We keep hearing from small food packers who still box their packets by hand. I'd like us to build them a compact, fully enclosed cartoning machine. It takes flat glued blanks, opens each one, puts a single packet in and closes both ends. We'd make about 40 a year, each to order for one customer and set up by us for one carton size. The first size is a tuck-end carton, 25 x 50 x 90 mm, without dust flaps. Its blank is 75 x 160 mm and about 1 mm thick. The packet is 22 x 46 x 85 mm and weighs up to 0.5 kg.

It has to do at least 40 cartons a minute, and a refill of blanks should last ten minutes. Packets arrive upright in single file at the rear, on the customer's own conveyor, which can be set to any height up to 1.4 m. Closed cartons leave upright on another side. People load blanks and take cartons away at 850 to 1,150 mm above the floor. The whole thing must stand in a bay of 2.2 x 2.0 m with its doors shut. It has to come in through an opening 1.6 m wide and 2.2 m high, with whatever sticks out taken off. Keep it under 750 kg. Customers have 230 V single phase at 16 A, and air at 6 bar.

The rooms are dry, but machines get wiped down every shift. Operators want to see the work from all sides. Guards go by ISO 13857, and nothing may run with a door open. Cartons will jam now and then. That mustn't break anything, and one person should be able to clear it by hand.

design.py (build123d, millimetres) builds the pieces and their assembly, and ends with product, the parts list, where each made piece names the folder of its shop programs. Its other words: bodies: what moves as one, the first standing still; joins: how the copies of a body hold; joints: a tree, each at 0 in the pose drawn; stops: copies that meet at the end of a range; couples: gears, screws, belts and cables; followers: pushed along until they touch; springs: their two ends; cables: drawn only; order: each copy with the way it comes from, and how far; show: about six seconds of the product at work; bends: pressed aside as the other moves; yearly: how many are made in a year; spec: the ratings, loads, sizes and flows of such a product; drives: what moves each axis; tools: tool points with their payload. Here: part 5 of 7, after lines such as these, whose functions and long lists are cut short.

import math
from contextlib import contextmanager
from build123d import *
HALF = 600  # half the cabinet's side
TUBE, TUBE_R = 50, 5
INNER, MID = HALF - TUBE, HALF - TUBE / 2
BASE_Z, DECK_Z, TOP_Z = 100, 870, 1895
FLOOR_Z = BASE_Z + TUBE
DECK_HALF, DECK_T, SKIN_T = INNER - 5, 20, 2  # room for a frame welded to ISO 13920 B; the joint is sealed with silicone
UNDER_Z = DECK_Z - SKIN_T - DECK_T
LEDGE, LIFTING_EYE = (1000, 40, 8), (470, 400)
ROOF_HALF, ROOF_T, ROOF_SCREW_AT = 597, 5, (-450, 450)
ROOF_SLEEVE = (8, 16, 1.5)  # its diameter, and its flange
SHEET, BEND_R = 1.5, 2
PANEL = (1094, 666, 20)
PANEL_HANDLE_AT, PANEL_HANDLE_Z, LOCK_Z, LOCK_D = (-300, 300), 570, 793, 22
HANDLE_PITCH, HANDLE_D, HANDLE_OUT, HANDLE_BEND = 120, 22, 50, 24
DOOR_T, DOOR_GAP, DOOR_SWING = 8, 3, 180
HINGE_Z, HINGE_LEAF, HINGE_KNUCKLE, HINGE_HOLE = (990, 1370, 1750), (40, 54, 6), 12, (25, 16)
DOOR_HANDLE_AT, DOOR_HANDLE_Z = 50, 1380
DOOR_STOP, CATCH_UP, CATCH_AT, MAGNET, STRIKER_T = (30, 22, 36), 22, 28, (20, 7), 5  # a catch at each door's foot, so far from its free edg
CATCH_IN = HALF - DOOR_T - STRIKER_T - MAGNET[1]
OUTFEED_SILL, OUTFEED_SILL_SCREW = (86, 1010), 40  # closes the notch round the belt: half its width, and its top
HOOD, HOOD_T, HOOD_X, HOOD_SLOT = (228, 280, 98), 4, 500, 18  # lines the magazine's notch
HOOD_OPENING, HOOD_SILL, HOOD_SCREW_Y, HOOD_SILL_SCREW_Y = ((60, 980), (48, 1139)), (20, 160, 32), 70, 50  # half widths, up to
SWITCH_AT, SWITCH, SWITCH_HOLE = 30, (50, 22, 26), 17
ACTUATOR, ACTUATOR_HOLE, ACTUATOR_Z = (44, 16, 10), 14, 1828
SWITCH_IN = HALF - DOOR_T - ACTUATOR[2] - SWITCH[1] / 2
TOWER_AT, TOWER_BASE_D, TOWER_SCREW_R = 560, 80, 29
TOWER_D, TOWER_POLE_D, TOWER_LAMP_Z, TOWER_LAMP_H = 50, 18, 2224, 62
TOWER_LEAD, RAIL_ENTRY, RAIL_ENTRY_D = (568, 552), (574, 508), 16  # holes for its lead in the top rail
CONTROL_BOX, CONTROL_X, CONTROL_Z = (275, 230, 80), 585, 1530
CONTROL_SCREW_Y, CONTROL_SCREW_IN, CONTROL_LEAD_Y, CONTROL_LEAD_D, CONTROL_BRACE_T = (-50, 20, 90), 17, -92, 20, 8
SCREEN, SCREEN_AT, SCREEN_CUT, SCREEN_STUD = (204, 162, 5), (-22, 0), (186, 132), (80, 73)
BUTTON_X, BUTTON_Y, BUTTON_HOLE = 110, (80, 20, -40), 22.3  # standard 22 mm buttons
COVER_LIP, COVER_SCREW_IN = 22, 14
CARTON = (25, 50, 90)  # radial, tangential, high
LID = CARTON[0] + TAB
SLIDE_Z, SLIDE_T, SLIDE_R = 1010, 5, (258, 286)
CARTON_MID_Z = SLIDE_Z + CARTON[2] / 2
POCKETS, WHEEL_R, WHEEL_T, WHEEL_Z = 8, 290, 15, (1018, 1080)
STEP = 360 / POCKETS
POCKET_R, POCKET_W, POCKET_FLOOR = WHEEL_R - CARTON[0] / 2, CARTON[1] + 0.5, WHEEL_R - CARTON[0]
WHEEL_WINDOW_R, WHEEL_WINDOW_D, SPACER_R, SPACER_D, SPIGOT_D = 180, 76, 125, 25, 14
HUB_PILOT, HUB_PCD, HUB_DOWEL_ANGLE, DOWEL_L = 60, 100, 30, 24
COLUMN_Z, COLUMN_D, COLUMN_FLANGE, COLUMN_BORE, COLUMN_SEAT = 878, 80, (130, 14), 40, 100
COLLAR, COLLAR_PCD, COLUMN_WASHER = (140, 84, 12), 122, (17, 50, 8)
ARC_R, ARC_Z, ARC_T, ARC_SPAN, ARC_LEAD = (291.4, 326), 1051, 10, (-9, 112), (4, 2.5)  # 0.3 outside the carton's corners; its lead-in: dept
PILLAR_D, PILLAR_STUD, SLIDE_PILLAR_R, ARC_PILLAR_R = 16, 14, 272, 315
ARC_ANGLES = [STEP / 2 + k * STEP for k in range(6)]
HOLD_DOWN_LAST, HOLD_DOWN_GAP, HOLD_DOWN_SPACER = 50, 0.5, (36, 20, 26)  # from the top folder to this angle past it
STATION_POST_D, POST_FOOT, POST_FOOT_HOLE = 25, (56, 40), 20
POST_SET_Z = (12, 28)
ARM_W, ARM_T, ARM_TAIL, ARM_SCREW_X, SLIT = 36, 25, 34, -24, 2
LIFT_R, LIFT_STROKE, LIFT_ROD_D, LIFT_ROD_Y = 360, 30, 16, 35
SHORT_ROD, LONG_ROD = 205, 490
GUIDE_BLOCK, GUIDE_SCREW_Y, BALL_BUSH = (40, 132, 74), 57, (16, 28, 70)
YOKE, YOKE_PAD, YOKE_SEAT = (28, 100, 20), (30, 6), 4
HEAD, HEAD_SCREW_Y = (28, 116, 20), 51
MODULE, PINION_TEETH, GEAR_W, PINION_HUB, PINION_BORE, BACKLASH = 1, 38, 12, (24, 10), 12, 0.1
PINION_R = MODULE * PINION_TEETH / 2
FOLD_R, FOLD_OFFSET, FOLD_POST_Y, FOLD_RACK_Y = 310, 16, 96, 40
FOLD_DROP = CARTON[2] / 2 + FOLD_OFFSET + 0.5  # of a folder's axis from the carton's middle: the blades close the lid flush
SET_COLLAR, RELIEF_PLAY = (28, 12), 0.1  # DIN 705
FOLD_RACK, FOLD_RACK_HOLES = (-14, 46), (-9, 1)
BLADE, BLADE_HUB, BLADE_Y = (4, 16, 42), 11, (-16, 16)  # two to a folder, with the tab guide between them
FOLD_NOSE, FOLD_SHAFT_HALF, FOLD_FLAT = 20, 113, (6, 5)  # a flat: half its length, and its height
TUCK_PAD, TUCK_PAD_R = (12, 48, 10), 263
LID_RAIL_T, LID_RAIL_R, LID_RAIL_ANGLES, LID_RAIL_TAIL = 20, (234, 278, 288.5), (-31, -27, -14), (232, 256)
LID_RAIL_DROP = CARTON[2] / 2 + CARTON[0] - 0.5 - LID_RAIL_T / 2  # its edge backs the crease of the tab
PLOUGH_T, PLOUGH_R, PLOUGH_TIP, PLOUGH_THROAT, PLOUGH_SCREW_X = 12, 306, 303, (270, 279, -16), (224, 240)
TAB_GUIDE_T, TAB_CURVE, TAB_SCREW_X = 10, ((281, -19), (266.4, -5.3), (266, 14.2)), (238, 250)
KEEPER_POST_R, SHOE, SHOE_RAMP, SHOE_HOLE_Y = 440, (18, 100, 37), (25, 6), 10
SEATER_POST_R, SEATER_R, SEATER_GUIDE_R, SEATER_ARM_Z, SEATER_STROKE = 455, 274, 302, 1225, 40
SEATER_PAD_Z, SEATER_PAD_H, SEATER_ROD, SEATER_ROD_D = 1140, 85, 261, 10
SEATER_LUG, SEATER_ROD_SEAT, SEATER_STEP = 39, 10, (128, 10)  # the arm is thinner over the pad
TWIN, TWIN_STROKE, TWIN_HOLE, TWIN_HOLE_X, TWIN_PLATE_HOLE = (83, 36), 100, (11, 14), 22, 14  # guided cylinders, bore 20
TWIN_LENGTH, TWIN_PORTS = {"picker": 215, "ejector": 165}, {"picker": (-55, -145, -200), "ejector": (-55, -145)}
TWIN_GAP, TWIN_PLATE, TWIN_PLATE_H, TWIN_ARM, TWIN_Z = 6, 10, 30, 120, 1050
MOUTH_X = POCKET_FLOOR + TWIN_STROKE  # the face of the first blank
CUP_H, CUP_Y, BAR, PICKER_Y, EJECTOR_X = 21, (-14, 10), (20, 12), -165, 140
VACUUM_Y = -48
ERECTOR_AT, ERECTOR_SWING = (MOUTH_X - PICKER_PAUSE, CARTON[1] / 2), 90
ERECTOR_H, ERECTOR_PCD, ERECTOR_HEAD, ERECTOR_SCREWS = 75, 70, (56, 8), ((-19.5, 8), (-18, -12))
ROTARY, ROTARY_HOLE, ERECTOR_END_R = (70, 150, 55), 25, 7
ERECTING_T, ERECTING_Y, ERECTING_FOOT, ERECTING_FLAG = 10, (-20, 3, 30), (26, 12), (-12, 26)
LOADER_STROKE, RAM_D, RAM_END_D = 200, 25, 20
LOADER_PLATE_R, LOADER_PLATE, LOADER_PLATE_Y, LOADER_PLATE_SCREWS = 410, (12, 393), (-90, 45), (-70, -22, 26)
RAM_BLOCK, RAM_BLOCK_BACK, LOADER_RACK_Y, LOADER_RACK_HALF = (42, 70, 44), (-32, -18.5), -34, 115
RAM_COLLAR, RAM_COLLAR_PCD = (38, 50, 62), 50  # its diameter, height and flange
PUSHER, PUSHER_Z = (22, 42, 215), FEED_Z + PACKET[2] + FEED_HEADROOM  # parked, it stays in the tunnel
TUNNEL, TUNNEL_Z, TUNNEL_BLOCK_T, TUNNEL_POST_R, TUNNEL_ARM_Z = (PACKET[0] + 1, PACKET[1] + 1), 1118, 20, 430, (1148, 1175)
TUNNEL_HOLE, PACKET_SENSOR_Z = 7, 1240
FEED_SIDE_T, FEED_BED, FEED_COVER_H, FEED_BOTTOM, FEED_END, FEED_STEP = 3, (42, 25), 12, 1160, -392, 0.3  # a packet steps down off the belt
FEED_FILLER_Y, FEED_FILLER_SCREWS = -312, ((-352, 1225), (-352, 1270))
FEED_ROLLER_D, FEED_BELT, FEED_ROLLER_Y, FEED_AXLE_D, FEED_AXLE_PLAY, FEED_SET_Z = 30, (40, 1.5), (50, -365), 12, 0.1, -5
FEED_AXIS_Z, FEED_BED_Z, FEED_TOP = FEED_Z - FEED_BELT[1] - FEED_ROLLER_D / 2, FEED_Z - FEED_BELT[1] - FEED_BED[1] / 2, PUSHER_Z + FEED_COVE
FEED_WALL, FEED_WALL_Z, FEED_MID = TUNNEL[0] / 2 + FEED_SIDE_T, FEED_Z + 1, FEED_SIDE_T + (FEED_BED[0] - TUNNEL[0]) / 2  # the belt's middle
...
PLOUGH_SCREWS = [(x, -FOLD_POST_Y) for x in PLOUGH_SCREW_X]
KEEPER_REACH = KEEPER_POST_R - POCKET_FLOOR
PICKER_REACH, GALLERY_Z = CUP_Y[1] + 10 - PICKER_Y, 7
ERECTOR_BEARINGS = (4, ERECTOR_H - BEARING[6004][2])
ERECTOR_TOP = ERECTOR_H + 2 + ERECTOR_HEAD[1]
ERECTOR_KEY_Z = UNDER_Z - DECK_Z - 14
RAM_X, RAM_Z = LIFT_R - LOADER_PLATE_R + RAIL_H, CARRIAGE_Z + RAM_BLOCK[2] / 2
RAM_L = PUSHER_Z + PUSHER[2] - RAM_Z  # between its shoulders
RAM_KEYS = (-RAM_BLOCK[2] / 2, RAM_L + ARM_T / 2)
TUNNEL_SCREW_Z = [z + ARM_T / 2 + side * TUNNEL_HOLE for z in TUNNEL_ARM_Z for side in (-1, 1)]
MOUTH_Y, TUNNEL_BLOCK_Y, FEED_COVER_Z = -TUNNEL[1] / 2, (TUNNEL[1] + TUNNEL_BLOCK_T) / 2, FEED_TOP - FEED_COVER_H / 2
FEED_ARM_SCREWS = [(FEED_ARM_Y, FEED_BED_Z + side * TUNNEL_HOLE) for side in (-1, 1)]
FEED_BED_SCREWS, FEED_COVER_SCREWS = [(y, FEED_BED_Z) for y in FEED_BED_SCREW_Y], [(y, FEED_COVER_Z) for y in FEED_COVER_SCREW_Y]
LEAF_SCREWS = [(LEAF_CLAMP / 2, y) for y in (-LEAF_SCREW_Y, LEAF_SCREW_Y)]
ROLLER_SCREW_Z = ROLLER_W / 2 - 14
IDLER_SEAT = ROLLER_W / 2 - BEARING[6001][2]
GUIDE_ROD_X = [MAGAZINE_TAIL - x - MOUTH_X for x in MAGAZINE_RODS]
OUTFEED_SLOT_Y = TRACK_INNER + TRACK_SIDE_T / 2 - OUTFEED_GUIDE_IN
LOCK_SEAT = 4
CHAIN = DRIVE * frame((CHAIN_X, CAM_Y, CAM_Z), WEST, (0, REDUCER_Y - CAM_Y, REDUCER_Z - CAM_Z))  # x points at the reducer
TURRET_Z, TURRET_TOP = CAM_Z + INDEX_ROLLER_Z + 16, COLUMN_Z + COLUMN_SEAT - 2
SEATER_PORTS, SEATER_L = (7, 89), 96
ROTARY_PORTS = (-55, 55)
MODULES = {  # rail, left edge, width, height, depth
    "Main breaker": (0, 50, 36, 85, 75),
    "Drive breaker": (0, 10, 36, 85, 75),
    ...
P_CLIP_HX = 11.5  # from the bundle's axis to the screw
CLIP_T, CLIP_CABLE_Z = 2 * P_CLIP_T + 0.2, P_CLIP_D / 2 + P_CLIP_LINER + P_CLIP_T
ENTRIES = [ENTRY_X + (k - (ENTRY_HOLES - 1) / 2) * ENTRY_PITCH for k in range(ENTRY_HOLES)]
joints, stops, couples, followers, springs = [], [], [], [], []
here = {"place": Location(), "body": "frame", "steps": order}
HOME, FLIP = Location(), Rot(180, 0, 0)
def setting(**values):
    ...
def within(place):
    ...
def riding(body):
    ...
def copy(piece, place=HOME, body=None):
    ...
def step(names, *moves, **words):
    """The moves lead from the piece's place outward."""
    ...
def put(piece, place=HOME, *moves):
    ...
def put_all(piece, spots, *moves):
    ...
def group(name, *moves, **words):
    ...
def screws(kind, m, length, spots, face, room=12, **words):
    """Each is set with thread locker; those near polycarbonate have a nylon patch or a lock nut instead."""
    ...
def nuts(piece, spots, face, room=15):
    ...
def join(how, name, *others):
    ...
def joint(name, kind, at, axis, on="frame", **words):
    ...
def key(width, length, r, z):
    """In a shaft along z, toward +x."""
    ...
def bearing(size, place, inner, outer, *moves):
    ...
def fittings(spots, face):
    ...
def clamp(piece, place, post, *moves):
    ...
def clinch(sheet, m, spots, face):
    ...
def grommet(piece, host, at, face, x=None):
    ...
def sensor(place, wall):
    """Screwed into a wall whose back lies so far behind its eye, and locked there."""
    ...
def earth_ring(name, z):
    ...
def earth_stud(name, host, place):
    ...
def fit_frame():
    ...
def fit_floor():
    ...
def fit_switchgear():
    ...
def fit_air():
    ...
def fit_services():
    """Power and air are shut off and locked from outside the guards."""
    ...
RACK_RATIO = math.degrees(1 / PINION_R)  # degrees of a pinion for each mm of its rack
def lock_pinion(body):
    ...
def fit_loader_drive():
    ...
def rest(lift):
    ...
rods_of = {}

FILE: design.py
def fit_lift(lift):
    body, lever, yoke_z = f"{lift} lift", f"{lift} lever", YOKE_Z + rest(lift)
    with within(station(LIFTS[lift]) * Pos(LIFT_R, 0)):
        with group(f"{lift} guide", (0, 0, 40)):
            block_name = put("Guide block", Pos(0, 0, DECK_Z))
            bushes = put_all("Ball bush", [Pos(*at, DECK_Z) for at in ROD_SPOTS], (0, 0, -80))
            join("press", block_name, *bushes)  # a push fit, shut in between the block's shoulder and the deck
        screws("Cap", 6, 80, [(0, y, DECK_Z + GUIDE_BLOCK[2] - 10) for y in (-GUIDE_SCREW_Y, GUIDE_SCREW_Y)], UP)
        rod, length = ("Long lift rod", LONG_ROD) if lift.startswith("top") else ("Short lift rod", SHORT_ROD)
        with group(f"{lift} rods", (0, 0, -length - 10)):
            with riding(body):
                yoke = put("Rod yoke", Pos(0, 0, yoke_z))
                rods_of[lift] = put_all(rod, [Pos(*at, yoke_z + YOKE[2] - YOKE_SEAT) for at in ROD_SPOTS], (0, 0, 20))
                screws("Cap", 8, 25, level(ROD_SPOTS, yoke_z + 8.5), DOWN)
            coils = put_all("High lift spring" if lift in RESTS_HIGH else "Low lift spring", [Pos(*at, yoke_z + YOKE[2]) for at in ROD_SPOTS], (0, 0, length))
        for coil, at in zip(coils, ROD_SPOTS):
            springs.append({"copy": coil, "from": [body, point(here["place"], *at, yoke_z + YOKE[2])], "to": ["frame", point(here["place"], *at, UNDER_Z)]})
        joint(body, "slide", (0, 0, DECK_Z), UP, range=sorted([0, -2 * rest(lift)]))
    up, tilt = heading(pivot(lift), NORTH)[2], math.degrees(math.asin(rest(lift) / LEVER_L))
    back = -LEVER_SIDE - LEVER_T
    with within(pivot(lift)):
        with group(lever, (0, 0, 20), along((0, -up, 0), 60)), within(Rot(0, 0, up * tilt)), riding(lever):
            arm = put("Cam lever", Pos(0, 0, -LEVER_SIDE))
            join("press", put("Lever bush", frame((0, 0, back), DOWN), (0, 0, -20)), arm)
            rollers = put_all("Cam follower", [Pos(LEVER_L / 2, 0), Pos(LEVER_L, 0)], (0, 0, 40))
            nuts("Follower nut", [(LEVER_L / 2, 0, back), (LEVER_L, 0, back)], DOWN)
        put("Shoulder screw", Pos(0, 0, back - BUSH_FLANGE), (0, 0, 40))
        joint(lever, "hinge", (0, 0, 0), (0, 0, up), range=sorted([0, round(-2 * tilt, 2)]))
    followers.append({"joint": body, "between": [yoke, rollers[1]], "toward": -1})
    return rollers[0]


def fit_camshaft(rollers):
    with group("camshaft", (0, 0, -150)):
        with riding("camshaft"), within(on_camshaft(0, EAST)):
            put("Camshaft")
            key(*CAM_KEY, CAMSHAFT_D / 2, 0)
        with within(DRIVE):
            step([copy("Indexer housing", Pos(0, 0, UNDER_Z)), copy("Indexer cam", Pos(0, CAM_Y, CAM_Z), "camshaft"), copy("Indexer turret", Pos(0, 0, TURRET_Z), "wheel")], (CAMSHAFT_HALF + 180, 0, 0))
            joint("camshaft", "hinge", (0, CAM_Y, CAM_Z), EAST)
            joint("wheel", "hinge", (0, 0, DECK_Z), UP)
        followers.append({"joint": "wheel", "between": ["Indexer turret-1", "Indexer cam-1"], "pushed": True})
        with riding("camshaft"):
            with within(on_camshaft(0, EAST)):
                screws("Set", 6, 10, [(0, 25, 121)], NORTH, 4)
            with within(on_camshaft(CHAIN_X)):
                key(*CAM_KEY, CAMSHAFT_D / 2, 10)
                put("Sprocket", HOME, (0, 0, CAMSHAFT_HALF))
                screws("Set", 6, 12, [(0, 27, 15)], NORTH, 4)
            for lift in sorted(LIFTS, key=lambda name: abs(CAM_X[name])):
                with within(on_camshaft(CAM_X[lift])):
                    key(*CAM_KEY, CAMSHAFT_D / 2, CAM_HUB[1] / 2)
                    disc = put(CAMS[lift], HOME, (0, 0, 300))
                    screws("Set", 6, 8, [(CAMSHAFT_D / 2 + 11, 0, (CAM_T + CAM_HUB[1]) / 2)], EAST, 4)
                followers.insert(0, {"joint": f"{lift} lever", "between": [rollers[lift], disc], "toward": -1})
            for side, hanger in zip((1, -1), HANGERS):
                with within(on_camshaft(side * PILLOW_X)):
                    step([copy("Pillow housing", here["place"].inverse() * hanger * frame((0, 0, -HANGER_H), DOWN, NORTH), "frame"), copy("Pillow ring")], (0, 0, 120))
                    screws("Set", 6, 5, [(CAMSHAFT_D / 2 + 5, 0, 18.8)], EAST, 4)
            with within(on_camshaft(HANDWHEEL_X)):
                key(*CAM_KEY, CAMSHAFT_D / 2, 17)
                put("Handwheel", HOME, (0, 0, 60))
                screws("Set", 6, 10, [(0, 25, 10)], NORTH, 4)
            with within(DRIVE * frame((ENCODER_X, CAM_Y, CAM_Z), EAST, UP)):
                step([copy("Encoder body", HOME, "frame"), copy("Encoder shaft")], (0, 0, 80))
                screws("Set", 6, 8, [(0, 23, 29)], NORTH, 4)
    screws("Cap", 10, 25, level(INDEXER_BOLTS, UNDER_Z + DECK_T - DECK_SINK[10]), UP)
    for hanger in HANGERS:
        with within(hanger * Pos(0, 0, -HANGER_H - PILLOW_FOOT[2])):
            nuts("Washer M12", [(0, y, 0) for y in (-PILLOW_BOLT, PILLOW_BOLT)], DOWN)
            screws("Cap", 12, 45, [(0, y, -WASHER[12][2]) for y in (-PILLOW_BOLT, PILLOW_BOLT)], DOWN)
    with within(HANGERS[0]):
        screws("Cap", 5, 12, [(HANGER_W / 2 + 2, 0, CAM_Z + ENCODER_SCREW_Z - UNDER_Z)], EAST)


def fit_deck():
    """It is hoisted in by four M8 eye bolts, whose holes are then plugged."""
    with group("deck", (0, 0, LOADER_PLATE[1] + DOOR_STOP[2] + 32), (0, -2 * HALF, 0)):
        deck = put("Deck", Pos(0, 0, UNDER_Z + DECK_T))
        put_all("Bearing hanger", HANGERS, (0, 0, -40))
        put_all("Lever bracket", map(lever_bracket, LIFTS), (0, 0, -40))
        screws("Cap", 8, 25, level(HANGING_BOLTS, UNDER_Z + DECK_T - DECK_SINK[8]), UP)
        fit_loader_drive()
        join("glue", put("Deck skin", Pos(0, 0, DECK_Z - SKIN_T), (0, 0, 40)), deck)
        join("snap", deck, *put_all("Deck grommet", [Pos(*at, DECK_Z) for at in BUSHINGS.values()], (0, 0, 40)))
        with within(frame((*DECK_EARTH, UNDER_Z), DOWN, WEST)):
            nuts("Washer M6", [(0, 0, 0)], UP)
            screws("Button", 6, 12, earth_ring("deck", WASHER[6][2]), UP)
        fit_camshaft({lift: fit_lift(lift) for lift in LIFTS})
    screws("Cap", 8, 20, level(DECK_BOLTS, UNDER_Z + DECK_T - DECK_SINK[8]), UP)
    screws("Button", 8, 12, level(corners(*LIFTING_EYE), DECK_Z), UP)
    step([copy("Chain", CHAIN)], in_place="opened")


# ---------------------------------------------------------------- wheel and stations
def fit_wheel():
    low, high = WHEEL_Z
    put("Deck collar", Pos(0, 0, DECK_Z), (0, 0, 130))
    screws("Cap", 5, 20, level(ring(COLLAR_PCD, 3), DECK_Z + 6), UP)
    put_all("Slide pillar", [Pos(*at, DECK_Z) for at in SLIDE_PILLARS + ENTRY_PILLARS], (0, 0, 30))
    put("Slide plate", Pos(0, 0, SLIDE_Z), (0, 0, 320))
    screws("Countersunk", 5, 16, level(SLIDE_PILLARS, SLIDE_Z), UP)
    nuts("Washer M5", level(ENTRY_PILLARS, SLIDE_Z - SLIDE_T), UP)
    put("Entry plate", Pos(0, 0, SLIDE_Z), (0, 0, 320))
    screws("Countersunk", 5, 16, level(ENTRY_PILLARS, SLIDE_Z), UP)
    spacers = ring(2 * SPACER_R, POCKETS, STEP / 2)
    with within(DRIVE), riding("wheel"):
        with group("column", (0, 0, 120)):
            column = put("Column", Pos(0, 0, COLUMN_Z))
            join("press", column, put("V-ring", Pos(0, 0, DECK_Z + COLLAR[2]), (0, 0, -30)))  # it is stretched on
            join("press", column, put("Dowel", Pos(*polar(HUB_PCD / 2, HUB_DOWEL_ANGLE), low - DOWEL_L / 2), (0, 0, 30)))
        put("Column washer", Pos(0, 0, COLUMN_Z + COLUMN_SEAT), (0, 0, 70))
        screws("Cap", 16, 40, [(0, 0, COLUMN_Z + COLUMN_SEAT + COLUMN_WASHER[2])], UP, 50)
        with group("lower wheel", (0, 0, 300)):
            put("Star wheel", Pos(0, 0, low))
            put_all("Wheel spacer", [Pos(*at, low + WHEEL_T) for at in spacers], (0, 0, 30))
            nuts("Large washer M8", level(spacers, low), DOWN)
            screws("Button", 8, 20, level(spacers, low - LARGE_WASHER[2]), DOWN)
        nuts("Washer M8", level(ring(HUB_PCD, 6), low + WHEEL_T), UP)
        screws("Cap", 8, 30, level(ring(HUB_PCD, 6), low + WHEEL_T + WASHER[8][2]), UP)
    put_all("Arc pillar", [Pos(*at, DECK_Z) for at in ARC_PILLARS], (0, 0, 30))
    put_all("Guide arc", [Pos(0, 0, ARC_Z + ARC_T / 2) * turn for turn in (station(ARC_ANGLES[0]), station(ARC_ANGLES[-1]) * FLIP)], (0, 0, 260))
    screws("Button", 5, 20, level(ARC_PILLARS, ARC_Z + ARC_T), UP)
    with within(DRIVE), riding("wheel"):
        put("Star wheel", Pos(0, 0, high), (0, 0, 250))
        nuts("Large washer M8", level(spacers, high + WHEEL_T), UP)
        screws("Button", 8, 20, level(spacers, high + WHEEL_T + LARGE_WASHER[2]), UP)


post_of = {}


def stand_post(name, piece):
    with within(STATION_POSTS[name] * Pos(0, 0, DECK_Z)):
        put("Post foot", HOME, (0, 0, 60))
        screws("Cap", 6, 50, level(corners(POST_FOOT_HOLE, POST_FOOT_HOLE), POST_FOOT[1] - 6.5), UP)
        column = post_of[name] = put(piece, HOME, (0, 0, 60))
        screws("Set", 8, 12, [(-STATION_POST_D / 2 - 12, 0, z) for z in POST_SET_Z], WEST, 4)
    return column


def end_of_carton(lift):
    """The top stations are the bottom ones turned over, about the middle of the carton."""
    return station(LIFTS[lift]) * (Pos(0, 0, 2 * CARTON_MID_Z) * FLIP if lift.startswith("top") else HOME)


def set_collars(z, travel):
    put_all("Set collar", [Pos(*at, z) for at in ROD_SPOTS], (0, 0, -travel))
    screws("Set", 6, 8, [(LIFT_ROD_D / 2 + 8, y, z + SET_COLLAR[1] / 2) for _, y in ROD_SPOTS], EAST, 4)


def fit_head(lift, piece, z, gear=None):
    """A rack head goes on with its pinion slid aside. The relief head lies between two springs and two collars, and slides only in a jam."""
    outward, body = heading(end_of_carton(lift), UP)[2], f"{lift} lift"
    aside = {"aside": {gear: heading(end_of_carton(lift), (0, GEAR_W + 1, 0))}} if gear else {}
    with within(end_of_carton(lift) * Pos(LIFT_R, 0, z)), riding(body):
        if piece == "Relief head":
            seat = HEAD[2] + SPRING_L + LIFT_STROKE / 2
            set_collars(seat, 260)
            for coil, at in zip(put_all("Low lift spring", [Pos(*at, HEAD[2]) for at in ROD_SPOTS], (0, 0, -260)), ROD_SPOTS):
                springs.append({"copy": coil, "from": [body, point(here["place"], *at, HEAD[2])], "to": [body, point(here["place"], *at, seat)]})
        with group(f"{lift} head", (0, 0, 90 if outward > 0 else -200), **aside):
            head = put(piece)
            if gear:
                bar = put("Folder rack", Pos(FOLD_R + PINION_R - LIFT_R, FOLD_RACK_Y, -FOLD_RACK[0]), (0, 30, 0))
                screws("Cap", 5, 25, [(RACK_SCREW_X, FOLD_RACK_Y + GEAR_W, hole - FOLD_RACK[0]) for hole in FOLD_RACK_HOLES], NORTH)
                couples.append({"follows": lift, "drive": body, "ratio": -outward * RACK_RATIO, "between": [gear, bar]})
        if piece == "Relief head":
            set_collars(-SET_COLLAR[1], 150)
        else:
            screws("Cap", 5, 25, [(HEAD[0] / 2, y, HEAD[2] / 2) for y in (-HEAD_SCREW_Y, HEAD_SCREW_Y)], EAST)
            join("clamp", head, *rods_of[lift])
    if outward < 0:
        with within(station(LIFTS[lift]) * Pos(LIFT_R, 0, YOKE_Z + rest(lift) + LONG_ROD + 2 * (YOKE[2] - YOKE_SEAT)) * FLIP), riding(f"{lift} lift"):
            put("Rod yoke", HOME, (0, 0, -20))
            screws("Cap", 8, 25, level(ROD_SPOTS, 8.5), DOWN)


def fit_plough(lift, column, outward):
    """It bends the tab as the carton comes in. The flat pieces are the same at both ends of the carton."""
    gap, away = WASHER[6][2], (0, 0, -outward)
    rail = CARTON_MID_Z - outward * LID_RAIL_DROP
    washers, plough, arm = (rail - outward * (LID_RAIL_T / 2 + depth) for depth in (0, gap + PLOUGH_T / 2, gap + PLOUGH_T + ARM_T / 2))
    seat = frame((LIFT_R, -FOLD_POST_Y, arm - ARM_T / 2), UP, WEST)
    with setting(place=station(LIFTS[lift])):
        with group(f"{lift} plough", (0, 0, 150)):
            put("Lid rail", Pos(0, 0, rail))
            put("Tab guide", frame((0, 0, rail), (0, 0, outward), EAST), (0, 20, 0))
            screws("Cap", 5, 25, [(x, TAB_GUIDE_T / 2, rail) for x in TAB_SCREW_X], NORTH)
            nuts("Washer M6", level(PLOUGH_SCREWS, washers), away)
            put("Tab plough", Pos(0, 0, plough), along(away, 20))
            clamp("Plough arm", seat, column, along(away, 20))
            screws("Cap", 6, 55, level(PLOUGH_SCREWS, arm - outward * ARM_T / 2), away)


def fit_folder(lift):
    place, axis_z = end_of_carton(lift), CARTON_MID_Z - FOLD_DROP
    outward = round(heading(place, UP)[2])
    posts = {side * outward: stand_post(f"{lift} {name}", "Short station post" if outward > 0 else "Middle station post") for side, name in ((-1, "in"), (1, "out"))}
    with within(place):
        if outward > 0:
            fit_plough(lift, posts[-outward], outward)
        shaft, arms = frame((FOLD_R, 0, axis_z), NORTH, EAST), []
        with group(f"{lift} shaft", (0, 0, outward * 110)):
            with within(shaft), riding(lift):
                spindle = put("Folder shaft")
                for z in BLADE_Y[::-1]:
                    put("Folder blade", Pos(0, 0, z) * FLIP, (0, 0, -150))
                screws("Set", 5, 8, [(BLADE_HUB + 2, 0, z) for z in BLADE_Y], EAST, 4)
                key(*FOLD_KEY, PINION_BORE / 2, FOLD_KEY_Y)
                gear = put("Pinion", Pos(0, 0, FOLD_RACK_Y), (0, 0, 90))
                joint(lift, "hinge", (0, 0, 0), UP)
            for side in (-1, 1):
                seat = frame((LIFT_R, side * FOLD_POST_Y, axis_z + side * ARM_T / 2), (0, 0, -side), WEST)
                with group(f"{lift} arm {side + 2}", (0, side * 40, 0)), within(seat):
                    arms.append(put("Folder arm"))
                    join("press", put("Folder bush", frame((LIFT_R - FOLD_R, FOLD_NOSE / 2, ARM_T / 2), NORTH), (0, 30, 0)), arms[-1])
                    screws("Cap", 6, 35, [(ARM_SCREW_X, ARM_W / 2, ARM_T / 2)], NORTH)
                with riding(lift):
                    join("snap", put("Circlip 12", frame((FOLD_R, side * FOLD_CLIP_Y, axis_z), (0, side, 0)), (0, side * 15, 0)), spindle)
                join("clamp", arms[-1], posts[side])
        if outward < 0:
            fit_plough(lift, posts[-outward], outward)
    return gear


def fit_hold_down():
    """On the top folder's far post."""
    under = SLIDE_T + HOLD_DOWN_SPACER[2]
    with within(end_of_carton("top folder") * Pos(0, 0, SLIDE_Z - HOLD_DOWN_GAP)), group("hold-down", (0, 0, -120)):
        put("Hold-down plate")
        put("Hold-down spacer", Pos(sum(PLOUGH_SCREW_X) / 2, -FOLD_POST_Y, -SLIDE_T), (0, 0, -20))
        clamp("Plough arm", frame((LIFT_R, -FOLD_POST_Y, -under), DOWN, WEST), post_of["top folder out"], (0, 0, -20))
        screws("Cap", 6, 55, level(PLOUGH_SCREWS, -under - ARM_T), DOWN)


def fit_folding_end(folder, tucker, head):
    fit_head(folder, head, CARTON_MID_Z - FOLD_DROP + FOLD_RACK[0], fit_folder(folder))
    lock_pinion(folder)
    if folder.startswith("top"):
        fit_hold_down()
    fit_head(tucker, "Tuck head", SLIDE_Z - LIFT_STROKE - HEAD[2] - TUCK_PAD[2])


SEATER = DRIVE * Pos(SEATER_R, 0, SEATER_ARM_Z + ARM_T)


def fit_seater():
    column, guide = stand_post("seater", "Tall station post"), SEATER_GUIDE_R - SEATER_R
    pad_z = SEATER_PAD_Z - SEATER_ARM_Z - ARM_T
    with within(SEATER):
        with group("seater", (0, 0, 140)):
            arm = put("Seater arm", Pos(SEATER_POST_R - SEATER_R, 0, -ARM_T) * Rot(0, 0, 180))
            join("press", put("Seater bush", Pos(guide, 0), (0, 0, 30)), arm)
            step([copy("Seater barrel", Rot(0, 0, 90)), copy("Seater rod", HOME, "seater")], (0, 0, 70))
            fittings([(0, 10, z) for z in SEATER_PORTS], NORTH)
            with riding("seater"):
                put("Rod nut", Pos(0, 0, pad_z + SEATER_PAD_H), (0, 0, -30))
                put("Seater pad", Pos(0, 0, pad_z), (0, 0, -30))
                put("Seater guide rod", Pos(guide, 0, pad_z + SEATER_PAD_H - SEATER_ROD_SEAT), (0, 0, 90))
                screws("Cap", 5, 40, [(guide, 0, pad_z + SEATER_LUG + 6)], DOWN)
        screws("Cap", 6, 35, [(SEATER_POST_R - SEATER_R - ARM_SCREW_X, -ARM_W / 2, -ARM_T / 2)], SOUTH)
        joint("seater", "slide", (0, 0, 0), DOWN, range=[0, SEATER_STROKE])
    join("clamp", arm, column)


def fit_keeper():
    column = stand_post("keeper", "Middle station post")
    with within(STATION_POSTS["keeper"] * Pos(0, 0, SLIDE_Z + CARTON[2] + 0.5 + SHOE[2])):
        clamp("Keeper arm", HOME, column, (0, 0, 80))
        put("Keeper shoe", Pos(KEEPER_REACH, 0, -SHOE[2]), (40, 0, 0))
        screws("Cap", 5, 40, [(KEEPER_REACH, y, ARM_T) for y in (-SHOE_HOLE_Y, SHOE_HOLE_Y)], UP)


PACKET_SENSOR = LOAD_TUNNEL * frame((0, TUNNEL[1] / 2, PACKET_SENSOR_Z), SOUTH)
FEED_MOTOR = INFEED * frame((FEED_OUTSIDE, FEED_ROLLER_Y[1], FEED_AXIS_Z), WEST, UP)
FEED_PANEL = frame((0, CATCH_IN, 0), NORTH, WEST)


def fit_infeed_belt():
    inward, half, (head, tail) = (-60, 0, 0), FEED_BED[0] / 2, (frame((FEED_MID, y, FEED_AXIS_Z), EAST, UP) for y in FEED_ROLLER_Y)
    put("Infeed motor side", frame((FEED_MID + half, 0, 0), EAST, NORTH))
    with within(tail):
        motor = Pos(0, 0, half + FEED_SIDE_T) * FLIP
        step([copy("Gearmotor case", motor), copy("Gearmotor shaft", motor, "infeed belt")], (0, 0, 60))
        screws("Countersunk", 4, 10, level(ring(GEARMOTOR_PCD, 4, 45), half), DOWN, 40)
        with riding("infeed belt"):
            roller = put("Infeed roller", HOME, (0, 0, -60))
            screws("Set", 5, 8, [(13, 0, FEED_SET_Z)], EAST)
        joint("infeed belt", "hinge", (0, 0, 0), DOWN)
    put("Infeed bed", Pos(FEED_MID, 0, FEED_BED_Z), inward)
    screws("Button", 4, 16, [(FEED_OUTSIDE, y, z) for y, z in FEED_BED_SCREWS], EAST)
    with within(head):
        put("Infeed axle", HOME, (0, 0, -60))
        screws("Countersunk", 4, 10, [(0, 0, half + FEED_SIDE_T)], UP)
        with riding("infeed idler"):
            drum = put("Infeed idler", HOME, (0, 0, -60))
        joint("infeed idler", "hinge", (0, 0, 0), DOWN)
    band = put("Infeed belt", frame((FEED_MID, FEED_ROLLER_Y[0], FEED_AXIS_Z), UP, SOUTH), inward)
    put("Infeed plain side", frame((-TUNNEL[0] / 2, 0, 0), EAST, NORTH), inward)
    screws("Countersunk", 4, 10, [(-TUNNEL[0] / 2, FEED_ROLLER_Y[0], FEED_AXIS_Z)], WEST)
    screws("Button", 4, 16, [(-TUNNEL[0] / 2, *FEED_BED_SCREWS[0])], WEST)
    put("Infeed filler", HOME, inward)
    screws("Button", 4, 16, [(FEED_OUTSIDE, y, z) for y, z in FEED_FILLER_SCREWS], EAST)
    couples.append({"follows": "infeed idler", "drive": "infeed belt", "between": [drum, roller], "belt": band})


def fit_lane():
    """Its two walls and what lies between them."""
    inward, wall = (-60, 0, 0), frame((0, 0, 0), EAST, NORTH)

    def bolts(spots):
        screws("Cap", 4, 35, [(-FEED_WALL, y, z) for y, z in spots], WEST)
        nuts("Nut M4", [(FEED_WALL, y, z) for y, z in spots], EAST)

    with setting(place=LOAD_TUNNEL):
        put("Outer feed wall", wall)
        put("Dead plate", Pos(0, 0, DEAD_PLATE_Z), inward)
        screws("Button", 4, 12, [(FEED_WALL, y, z) for y, z in DEAD_PLATE_SCREWS], EAST)
        put("Tunnel block", Pos(0, TUNNEL_BLOCK_Y, TUNNEL_Z), inward)
    put("Infeed cover", Pos(0, 0, FEED_COVER_Z), (0, 0, 30))
    with setting(place=LOAD_TUNNEL):
        put("Inner feed wall", wall, inward)
        bolts([(TUNNEL_BLOCK_Y, FEED_COVER_Z)])
        for side in (-1, 1):
            with within(frame((side * (FEED_WALL + LEAF[2]), 0, LEAF_TOP), (-side, 0, 0), DOWN)):
                put("Packet leaf", HOME, (0, 0, -20))
                put("Leaf clamp", HOME, (0, 0, -20))
                screws("Button", 4, 6, level(LEAF_SCREWS, -LEAF_CLAMP_T), DOWN)
        sensor(LOAD_TUNNEL.inverse() * PACKET_SENSOR, TUNNEL_BLOCK_T)
    bolts(FEED_COVER_SCREWS[:2])


def fit_infeed():
    """The belt slips under the queue, and the walls lead it off the belt's side. The leaves carry the first packet, upright over the carton, until the pusher takes it."""
    column = stand_post("tunnel", "Middle station post")
    for z in TUNNEL_ARM_Z:
        clamp("Tunnel arm", STATION_POSTS["tunnel"] * Pos(0, 0, z), column, (0, 0, 60))
    clamp("Tunnel arm", STATION_POSTS["infeed"] * Pos(0, 0, FEED_BED_Z - ARM_T / 2), stand_post("infeed", "Middle station post"), (0, 0, 60))
    with within(FEED_PANEL):
        pane = put("Feed panel", HOME, (0, 0, 40))
        screws("Button", 4, 16, level(FEED_PANEL_SCREWS, DOOR_T), UP)
        grommet("Panel grommet", pane, (*FEED_LEAD, DOOR_T), UP)
    with within(INFEED):
        with group("infeed", (0, 0, 450), (0, -600, 0)):
            fit_infeed_belt()
            with group("lane", (0, 0, 200)):
                fit_lane()
            screws("Button", 4, 16, [(-FEED_WALL, y, z) for y, z in FEED_BED_SCREWS[1:]], WEST)
            screws("Cap", 4, 40, [(-FEED_WALL, y, z) for y, z in FEED_COVER_SCREWS[2:]], WEST)
            with setting(place=LOAD_TUNNEL):
                put("Lid horn", Pos(0, 0, TUNNEL_Z), (0, 0, -30))
                screws("Cap", 4, 35, level(HORN_SCREWS, TUNNEL_Z), DOWN)
        screws("Cap", 5, 65, [(-FEED_WALL, y, z) for y, z in FEED_ARM_SCREWS], WEST)
    with within(LOAD_TUNNEL):
        screws("Cap", 5, 40, [(-FEED_WALL, TUNNEL_BLOCK_Y, z) for z in TUNNEL_SCREW_Z], WEST)


def fit_ram():
    with within(LOADER * Pos(LIFT_R, 0)):
        seat = Pos(0, 0, RAM_Z) * Rot(0, 0, 180)
        with group("ram", (0, 0, TOP_Z - RAM_Z + RAM_BLOCK[2])):
            (ram,) = step([copy("Ram", seat, "loader")])
            put("Ram collar", Pos(0, 0, DECK_Z), (0, 0, -300))
            with riding("loader"), within(seat):
                for z in RAM_KEYS:
                    key(*RAM_KEY, RAM_END_D / 2, z)
        screws("Cap", 5, 20, level(ring(RAM_COLLAR_PCD, 3), DECK_Z + 6), UP, RAM_COLLAR[1])
        with riding("loader"), within(seat):
            nuts("Large washer M8", [(0, 0, -RAM_BLOCK[2])], DOWN, 220)
            screws("Cap", 8, 20, [(0, 0, -RAM_BLOCK[2] - LARGE_WASHER[2])], DOWN, 200)
    return ram


def fit_pusher(ram):
    with within(LOADER * Pos(LIFT_R, 0, RAM_Z + RAM_L) * Rot(0, 0, 180)), riding("loader"), group("pusher", (0, 0, 40)):
        clamp("Pusher arm", HOME, ram)
        put("Pusher", Pos(LIFT_R - POCKET_R, 0, -PUSHER[2]), (0, 0, -20))
        screws("Cap", 5, 40, [(LIFT_R - POCKET_R, y, ARM_T) for y in (-SHOE_HOLE_Y, SHOE_HOLE_Y)], UP)

def fit_twin_cylinder(name, place, bar, reach, out):
    """reach: the side that the bar points to; out: how far the rods stand out."""
    clamp("Cylinder arm", STATION_POSTS[name] * Pos(0, 0, TWIN_Z - TWIN[1] / 2 - ARM_T), stand_post(name, "Short station post"), (0, 0, 80))
    with within(place):
        with group(name, (0, 0, 8), (-200, 0, 0)):
            step([copy(f"{name.capitalize()} cylinder body"), copy(f"{name.capitalize()} cylinder rods", Pos(out, 0), name)])
            with within(frame((TWIN_GAP + TWIN_PLATE + out, 0, 0), EAST, reach)), riding(name):
                put(bar, HOME, (0, 0, 20))
                screws("Cap", 5, 20, [(x, 0, BAR[1]) for x in (-TWIN_PLATE_HOLE, TWIN_PLATE_HOLE)], UP)
                if name == "picker":
                    nuts("Suction cup", [(y - PICKER_Y, 0, 0) for y in CUP_Y], DOWN)
                    fittings([(VACUUM_Y - PICKER_Y, 0, 0)], DOWN)
                    nuts("Blanking plug M6", [(PICKER_REACH, 0, GALLERY_Z)], EAST)
        screws("Cap", 5, 50, [(x - TWIN_HOLE_X, y, TWIN[1] / 2) for x, y in corners(*TWIN_HOLE)], UP)
        fittings([(x, 0, -TWIN[1] / 2) for x in TWIN_PORTS[name]], DOWN)
        joint(name, "slide", (0, 0, 0), WEST if out else EAST, range=[0, TWIN_STROKE])


def fit_erector():
    under = UNDER_Z - DECK_Z
    with within(ERECTOR):
        with group("erector", (0, 0, 70)):
            housing = put("Erector housing")
            rings = [bearing(6004, Pos(0, 0, z), "erector", "frame", (0, 0, way)) for z, way in zip(ERECTOR_BEARINGS, (-30, 30))]
            with riding("erector"):
                shaft = put("Erector shaft", HOME, (0, 0, 140))
                join("snap", put("Circlip 20", Pos(0, 0, ERECTOR_BEARINGS[0] - CIRCLIP[20][1]), (0, 0, -60)), shaft)
                key(*ERECTOR_KEY, ERECTOR_END_R, ERECTOR_KEY_Z)
        for inner, outer in rings:
            join("press", inner, shaft)
            join("press", outer, housing)
        screws("Cap", 6, 25, level(ring(ERECTOR_PCD, 4), 10), UP)
        with riding("erector"):
            put("Erecting arm", Pos(0, 0, ERECTOR_TOP), (0, 0, 30))
            screws("Button", 5, 20, level(ERECTOR_SCREWS, ERECTOR_TOP + ERECTING_FOOT[1]), UP)
        step([copy("Rotary actuator body", Pos(0, 0, under)), copy("Rotary actuator output", Pos(0, 0, under), "erector")], (0, 0, -120))
        screws("Cap", 6, 70, level(corners(ROTARY_HOLE, ROTARY_HOLE), under - ROTARY[2]), DOWN, 40)
        fittings([(0, y, under - ROTARY[2]) for y in ROTARY_PORTS], DOWN)
        joint("erector", "hinge", (0, 0, 0), DOWN, range=[0, ERECTOR_SWING])


# ---------------------------------------------------------------- tracks
TRACK_OUTER = TRACK_INNER + TRACK_SIDE_T


def cross_clamps(spots, *moves, locked=False):
    """Each spot is where a post meets the height of its rod; the knobs will point outward."""
    for x, y, z in spots:
        with within(Pos(x, y, z) * (HOME if y > 0 else FLIP)):
            put("Cross clamp", HOME, *moves)
            screws("Set", 6, 8, [(CROSS_OFFSET, 0, TRACK_ROD_D / 2 + 8)], UP, 4)
            nuts("Clamp knob", [(0, PILLAR_D / 2 + 12, 0)], NORTH)
            if locked:  # a track's weight, and a hand that leans on it, are more than a knob holds
                screws("Set", 6, 8, [(-PILLAR_D / 2 - 8, 0, 0)], WEST, 4)


def fit_track(name, length, rods, bed_screws, post_y, lift, knob=None, clips=()):
    title, belt, idler = name.capitalize(), f"{name} belt", f"{name} idler"
    clamps = [(x - CROSS_OFFSET, side * post_y, TRACK_ROD_Z) for x in rods for side in (-1, 1)]
    across, idler_axis = frame((0, 0, 0), SOUTH, EAST), frame((length, 0, 0), SOUTH, EAST)
    with group(name, (0, 0, lift)):
        put(f"{title} motor side", across * Pos(0, 0, TRACK_INNER))
        with within(across):
            motor = Pos(0, 0, TRACK_OUTER) * FLIP
            step([copy("Gearmotor case", motor), copy("Gearmotor shaft", motor, belt)], (0, 0, 60))
            screws("Countersunk", 4, 16, level(ring(GEARMOTOR_PCD, 4, 45), TRACK_INNER), DOWN)
            with riding(belt):
                roller = put("Drive roller", HOME, (0, 0, -40))
                screws("Set", 6, 16, [(21, 0, ROLLER_SCREW_Z)], EAST)
            joint(belt, "hinge", (0, 0, 0), DOWN)
        with group(f"{name} bed", (0, 40, 0)):
            bed = put(f"{title} bed", frame((0, 0, ROLLER_D / 2), DOWN, EAST))
            for side in (-1, 1):
                clinch(bed, 5, [(x, side * (TRACK_INNER - BED_T), BED_SCREW_Z) for x in bed_screws], (0, -side, 0))
        for x in clips:
            step([copy(f"P-clip {piece}", frame((x, -TRACK_OUTER, BED_SCREW_Z + P_CLIP_HX), SOUTH, DOWN)) for piece in ("band", "liner")], (0, -20, 0))
        screws("Button", 5, 16, [(x, -TRACK_OUTER - CLIP_T * (x in clips), BED_SCREW_Z) for x in bed_screws], SOUTH)
        with within(idler_axis):
            with group(idler, (0, 0, -30)):
                axle = put("Idler axle")
                with riding(idler):
                    drum = put("Idler roller", HOME, (0, 0, 110))
                for z, way in ((IDLER_SEAT, 40), (-ROLLER_W / 2, -40)):
                    inner, outer = bearing(6001, Pos(0, 0, z), "frame", idler, (0, 0, way))
                    join("press", inner, axle)
                    join("press", outer, drum)
            joint(idler, "hinge", (0, 0, 0), DOWN)
        band = put(f"{title} belt", HOME, (0, 100, 0))
        with group(f"{name} side", (0, 30, 0)):
            side_plate = put(f"{title} bearing side", across * Pos(0, 0, -TRACK_OUTER))
            inner, outer = bearing(6001, across * Pos(0, 0, -TRACK_INNER - BEARING[6001][2]), belt, "frame", (0, -20, 0))
        join("press", inner, roller)
        join("press", outer, side_plate)
        screws("Button", 5, 16, [(x, TRACK_OUTER, BED_SCREW_Z) for x in bed_screws if x != knob], NORTH)
        if knob:
            nuts("Bed knob", [(knob, TRACK_OUTER, BED_SCREW_Z)], NORTH, 25)
        sides = [side * (TRACK_INNER + TRACK_SIDE_T / 2) for side in (-1, 1)]
        screws("Cap", 5, 30, [(length + TRACK_END, y, 0) for y in sides], EAST)
        half = post_y + CROSS_CLAMP[1] / 2 + 2
        put_all(f"{title} cross rod", [frame((x, -half, TRACK_ROD_Z), NORTH) for x in rods], (0, 2 * half, 0))
        screws("Set", 5, 8, [(x, y, TRACK_SIDE_Z[0]) for x in rods for y in sides], DOWN)
        cross_clamps(clamps, (0, 45, 0), locked=True)
    couples.append({"follows": idler, "drive": belt, "between": [drum, roller], "belt": band})
    return band


def fit_outfeed():
    put("Outfeed sill", frame((0, -CATCH_IN, 0), SOUTH, EAST), (0, -30, 0))
    screws("Button", 4, 16, [(x, -CATCH_IN - DOOR_T, DECK_Z + CATCH_UP) for x in (-OUTFEED_SILL_SCREW, OUTFEED_SILL_SCREW)], SOUTH)
    put_all("Outfeed post", [Pos(*at, DECK_Z) for at in OUTFEED_POSTS], (0, 0, 30))
    with within(OUTFEED):
        fit_track("outfeed", OUTFEED_L, OUTFEED_RODS, OUTFEED_BED_SCREWS, OUTFEED_POST_X, OUTFEED_POST, OUTFEED_BED_SCREWS[1])
        top = TRACK_SIDE_Z[1]
        put_all("Outfeed guide", [Pos(OUTFEED_GUIDE[0] / 2, side * OUTFEED_GUIDE_IN, top) * Rot(0, 0, 90 - side * 90) for side in (-1, 1)], (0, 0, 40))
        nuts("Thumb screw", [(x, side * (OUTFEED_GUIDE_IN + OUTFEED_SLOT_Y), top + BED_T) for x in OUTFEED_KNOBS for side in (-1, 1)], UP)


BLANK_EYE = frame((MOUTH_X + BLANK_SENSOR[0], MAGAZINE_Y + BLANK_W / 2 + 0.5, BLANK_SENSOR[1]), SOUTH)


def fit_magazine():
    top, belt_z = DECK_Z + MAGAZINE_BASE_T, SLIDE_Z - LID
    put("Magazine base", Pos(0, MAGAZINE_Y, DECK_Z), (0, 0, 30))
    screws("Cap", 8, 25, level(MAGAZINE_BOLTS, top - 8.5), UP)
    put_all("Magazine post", [Pos(*at, top) for at in MAGAZINE_POSTS[:2]], (0, 0, 30))
    put_all("Hood post", [Pos(*at, top) for at in MAGAZINE_POSTS[2:]], (0, 0, 30), (100, 0, 0))
    with within(Pos(HOOD_X, MAGAZINE_Y, top)):
        put("Hood sill", HOME, (0, 0, 30))
        screws("Cap", 5, 40, [(-HOOD_SILL[0] / 2, y, HOOD_SILL[2] - 6) for y in (-HOOD_SILL_SCREW_Y, HOOD_SILL_SCREW_Y)], UP)
    with within(MAGAZINE):
        band = fit_track("magazine", MAGAZINE_L, MAGAZINE_RODS, MAGAZINE_BED_SCREWS, MAGAZINE_POST_Y, HOOD[1], clips=MAGAZINE_BED_SCREWS[:3])
    for piece, side in (("Near guide", -1), ("Far guide", 1)):
        y, outward = MAGAZINE_Y + side * (BLANK_W + GUIDE_T) / 2, (0, side, 0)
        rods = [(MOUTH_X + x, y + side * GUIDE_T / 2, GUIDE_ROD_Z) for x in GUIDE_ROD_X]
        clamps = [(x - CROSS_OFFSET, -side * MAGAZINE_POST_Y, GUIDE_ROD_Z - MAGAZINE_Z) for x in MAGAZINE_RODS]
        with group(piece.lower(), (0, 0, 200)):
            put(piece, frame((MOUTH_X, y, GUIDE_Z), SOUTH, EAST))
            nuts("Guide rod", rods, outward)
            screws("Countersunk", 6, 20, [(x, y - side * GUIDE_T / 2, z) for x, _, z in rods], (0, -side, 0))
            put_all("Holdback finger", [frame((MOUTH_X, y, z), WEST, outward) for z in FINGER_Z], (-20, 0, 0))
            screws("Button", 4, 10, [(MOUTH_X - FINGER_T, y, z) for z in FINGER_Z], WEST)
            if side > 0:
                sensor(BLANK_EYE, GUIDE_T - 0.5)
            else:
                put("Shoulder rail", Pos(MOUTH_X, y + GUIDE_T / 2, SHOULDER_RAIL_Z), (0, 20, 0))
                screws("Button", 4, 20, [(MOUTH_X + x, y - GUIDE_T / 2, SHOULDER_RAIL_Z) for x in SHOULDER_SCREWS], SOUTH)
            with within(MAGAZINE):
                cross_clamps(clamps, (0, 50, 0))
    join("rests", put("Blank stack", Pos(MOUTH_X, MAGAZINE_Y, belt_z), (0, 0, 180)), band)
    with within(Pos(MOUTH_X + STACK_L, MAGAZINE_Y, belt_z)), group("follower", (0, 0, 180)):
        join("rests", put("Follower shoe"), band)
        with within(frame((FOLLOWER_SHOE[0], 0, 0), EAST, NORTH)):
            put("Follower plate", HOME, (0, 0, 20))
            screws("Cap", 6, 25, level(FOLLOWER_SCREWS, FOLLOWER_T), UP)
            nuts("Follower knob", [(*FOLLOWER_KNOB, FOLLOWER_T)], UP, 25)
    with within(frame((HOOD_X, MAGAZINE_Y, top), EAST, NORTH)):
        put("Magazine hood", HOME, (0, HOOD[1], 0))
        screws("Button", 5, 16, [(y, HOOD_SILL[2] / 2, HOOD_T) for y in (-HOOD_SCREW_Y, HOOD_SCREW_Y)], UP)
        screws("Button", 5, 16, [(y, HOOD[1], HOOD_POST_X - HOOD_X) for y in (-MAGAZINE_POST_Y, MAGAZINE_POST_Y)], NORTH)


# ---------------------------------------------------------------- controls, guard and panels
BUTTONS = ("Start cap", "Stop mushroom", "Reset cap")


def fit_control_box():
    w, h, depth = CONTROL_BOX
    with within(CONTROL):
        with group("control box", (0, 0, 120)), within(Rot(0, 180, 0)):
            box = put("Control box")
            for face, spots in CONTROL_COVER_NUTS.items():
                clinch(box, 3, spots, along(face, -1))
            join("weld", box, put("Control brace", frame((w / 2 - SHEET, 0, 0), WEST, UP), (0, 0, depth + 10)))
        screws("Button", 6, 25, [(SHEET + CONTROL_BRACE_T - w / 2, y, -CONTROL_SCREW_IN) for y in CONTROL_SCREW_Y], EAST)
        grommet("Box grommet", "Control post-1", (SHEET - w / 2, CONTROL_LEAD_Y, -CONTROL_SCREW_IN), EAST)
        with within(Pos(*SCREEN_AT)):
            step([copy("Screen"), copy("Screen glass", Pos(0, 0, SCREEN[2]))], (0, 0, 60))
            nuts("Nut M4", level(corners(*SCREEN_STUD), -SHEET), DOWN)
        for cap, y in zip(BUTTONS, BUTTON_Y):
            kind = "Stop" if cap == "Stop mushroom" else "Button"
            with within(Pos(BUTTON_X, y)):
                step([copy(f"{kind} barrel"), copy(cap)], (0, 0, 40))
                nuts("Panel nut M22", [(0, 0, -SHEET)], DOWN, 25)
                put(f"{kind} contacts", HOME, (0, 0, -60))
        back = -depth - SHEET - BEND_R
        put("Control cover", Pos(0, 0, back), (0, 0, -40))
        for face in (NORTH, SOUTH):
            screws("Button", 3, 6, [(side * (w / 2 - 30), face[1] * (h / 2 + SHEET), back + COVER_SCREW_IN) for side in (-1, 1)], face)


def fit_roof():
    top = TOP_Z + ROOF_T
    put("Roof", Pos(0, 0, TOP_Z), (0, 0, 30))
    nuts("Roof sleeve", level(ROOF_SCREWS, top), UP)
    screws("Button", 6, 20, level(ROOF_SCREWS, top + ROOF_SLEEVE[2]), UP)
    grommet("Roof grommet", "Tower rail-1", (*TOWER_LEAD, top), UP)
    with within(Pos(TOWER_AT, TOWER_AT)):
        lamps = [copy(f"{colour} lamp", Pos(0, 0, TOWER_LAMP_Z + k * TOWER_LAMP_H)) for k, colour in enumerate(("Green", "Amber", "Red"))]
        step([copy("Tower stand", Pos(0, 0, top)), *lamps, copy("Tower cap", Pos(0, 0, TOWER_LAMP_Z + 3 * TOWER_LAMP_H))], (0, 0, 30))
    screws("Button", 4, 25, level(TOWER_SCREWS, top + 8), UP)


SWITCH_Z = TOP_Z - TUBE - SWITCH[2]


def fit_door(piece, side, name):
    r, t, inside = HINGE_KNUCKLE / 2, HINGE_LEAF[2], DOOR_T - HALF
    catch, sill = door_foot(piece)
    hinges = [frame((side * INNER, -HALF - r, z), (0, 0, side), (side, 0, 0)) for z in HINGE_Z if z > sill]

    def holes(leaf, y):
        return [point(hinge, leaf * HINGE_HOLE[0], y, z) for hinge in hinges for z in (-HINGE_HOLE[1], HINGE_HOLE[1])]

    switch = put("Door switch", Pos(side * SWITCH_AT, -SWITCH_IN, SWITCH_Z), (0, -60, 0))
    screws("Cap", 4, 35, [(side * SWITCH_AT + x, -SWITCH_IN, SWITCH_Z) for x in (-SWITCH_HOLE, SWITCH_HOLE)], DOWN)
    (magnet,) = nuts("Door magnet", [(side * catch, -CATCH_IN, sill + CATCH_UP)], SOUTH)
    screws("Countersunk", 4, 16, [(side * catch, -CATCH_IN - MAGNET[1], sill + CATCH_UP)], SOUTH)
    with group(name, (0, -80, 0)), riding(name):
        put(piece, frame((0, DOOR_T / 2 - HALF, 0), (0, -side, 0), (side, 0, 0)))
        put("Handle", frame((side * DOOR_HANDLE_AT, -HALF, DOOR_HANDLE_Z), SOUTH, UP), (0, -20, 0))
        seats = [(side * DOOR_HANDLE_AT, inside, DOOR_HANDLE_Z + z) for z in (-HANDLE_PITCH / 2, HANDLE_PITCH / 2)]
        nuts("Large washer M8", seats, NORTH)
        screws("Button", 8, 20, [(x, y + LARGE_WASHER[2], z) for x, y, z in seats], NORTH)
        actuator = put("Switch actuator", frame((side * SWITCH_AT, inside, ACTUATOR_Z), NORTH, EAST), (0, 20, 0))
        screws("Button", 4, 16, [(side * SWITCH_AT + x, -HALF, ACTUATOR_Z) for x in (-ACTUATOR_HOLE, ACTUATOR_HOLE)], SOUTH)
        (striker,) = nuts("Door striker", [(side * catch, inside, sill + CATCH_UP)], NORTH)
        screws("Button", 4, 12, [(side * catch, -HALF, sill + CATCH_UP)], SOUTH)
        for hinge in hinges:
            step([copy("Hinge post leaf", hinge, "frame"), copy("Hinge door leaf", hinge)], (0, -30, 0))
        screws("Countersunk", 6, 25, holes(-1, r - t), SOUTH)
        nuts("Flange nut M6", holes(-1, r + DOOR_T), NORTH)
    screws("Countersunk", 6, 20, holes(1, r - t), SOUTH)
    joint(name, "hinge", (side * INNER, -HALF - r, HINGE_Z[1]), (0, 0, side), range=[0, DOOR_SWING])
    stops.append({"joint": name, "at": 0, "between": [actuator, switch]})  # the switch's magnet also holds it there, with 30 N
    stops.append({"joint": name, "at": 0, "between": [striker, magnet]})  # the foot holds harder, so the switch lets go first


def fit_panel(piece, name):
    lock = frame((0, -HALF, LOCK_Z), SOUTH, UP)
    with group(name, (0, 0, 3.5), (0, -90, 0)):
        sheet = put(piece, frame((0, -HALF, FLOOR_Z + PANEL[1] / 2), NORTH, WEST))
        earth_stud(name, sheet, frame((PANEL_EARTH[0], SHEET - HALF, PANEL_EARTH[1]), NORTH, DOWN))
        put_all("Handle", [frame((x, -HALF, PANEL_HANDLE_Z), SOUTH, UP) for x in PANEL_HANDLE_AT], (0, -20, 0))
        screws("Button", 8, 12, [(x, SHEET - HALF, PANEL_HANDLE_Z + z) for x in PANEL_HANDLE_AT for z in (-HANDLE_PITCH / 2, HANDLE_PITCH / 2)], NORTH)
        with within(lock):
            put("Panel lock", HOME, (0, 0, 40))
            nuts("Spacer nut", [(0, 0, -SHEET)], DOWN, 35)
    put("Lock screw", lock * Pos(0, 0, -LOCK_SEAT), (0, -40, 0))


def fit_guard():
    for k, (face, doors) in enumerate(zip(FACES, DOORS)):
        with within(face):
            for n, (piece, side) in enumerate(zip(doors, (-1, 1))):
                fit_door(piece, side, f"door {2 * k + n + 1}")
            fit_panel("Service panel" if k == 3 else "Panel", f"panel {k + 1}")


fit_frame()
fit_floor()
fit_switchgear()
fit_air()
fit_deck()
fit_outfeed()
fit_erector()
fit_folding_end("bottom folder", "bottom tucker", "Rack head")
fit_wheel()
fit_folding_end("top folder", "top setter", "Relief head")
fit_seater()
fit_keeper()
loader_ram = fit_ram()
fit_infeed()
fit_pusher(loader_ram)
fit_twin_cylinder("picker", PICKER, "Picker bar", SOUTH, 0)
fit_twin_cylinder("ejector", EJECTOR, "Ejector finger", NORTH, TWIN_STROKE)
fit_magazine()
fit_control_box()
fit_roof()
fit_services()
fit_guard()


# ================================================================ cables and hoses
cables = []
SIGNAL, POWER, HOSE, EARTH = "grey rubber", "black rubber", "white plastic", "green rubber"
LOOM, LOOM_Z, LOOM_PITCH = INNER - 10, UNDER_Z - 20, 10  # the cables lie one under another, tied to the loom bars


def lead(d, finish, route, moving=None):
    """Straight runs with round corners; `moving` names the body that carries its far end."""
    corner, radius = [Vector(at) for at in route], 3.3 * d
    ways = [(b - a).normalized() for a, b in zip(corner, corner[1:])]
    through = [(corner[0], ways[0])]
    for at, before, after in zip(corner[1:], ways, ways[1:]):
        cut = radius * math.tan(math.radians(before.get_angle(after)) / 2)
        through += [(at - before * cut, before), (at + after * cut, after)] if cut > 0.01 else []
    through.append((corner[-1], ways[-1]))
    owners = ["frame"] * (len(through) - 1) + [moving or "frame"]
    cables.append({"d": d, "finish": finish, "through": [[owner, [round(v, 2) for v in at], [round(v, 4) for v in way]] for owner, (at, way) in zip(owners, through)]})


def riser(name, k):
    """One of the ways round the middle of a grommet in the deck."""
    x, y = ring(BUSHING_PCD, 6)[k]
    return BUSHINGS[name][0] + x, BUSHINGS[name][1] + y


SERVICE_ENTRIES = 3  # the first ways of the entry strip lead straight to the rear post


def out_of_box(way, z):
    """From its terminal, through the entry strip and up to a height."""
    start, rise = (point(SWITCHGEAR, ENTRIES[way], DIN_Y[2], depth) for depth in (SWITCH_BOX_T + MODULES["Terminal row"][4], ENTRY_Z))
    return [start, rise, (*rise[:2], z)]
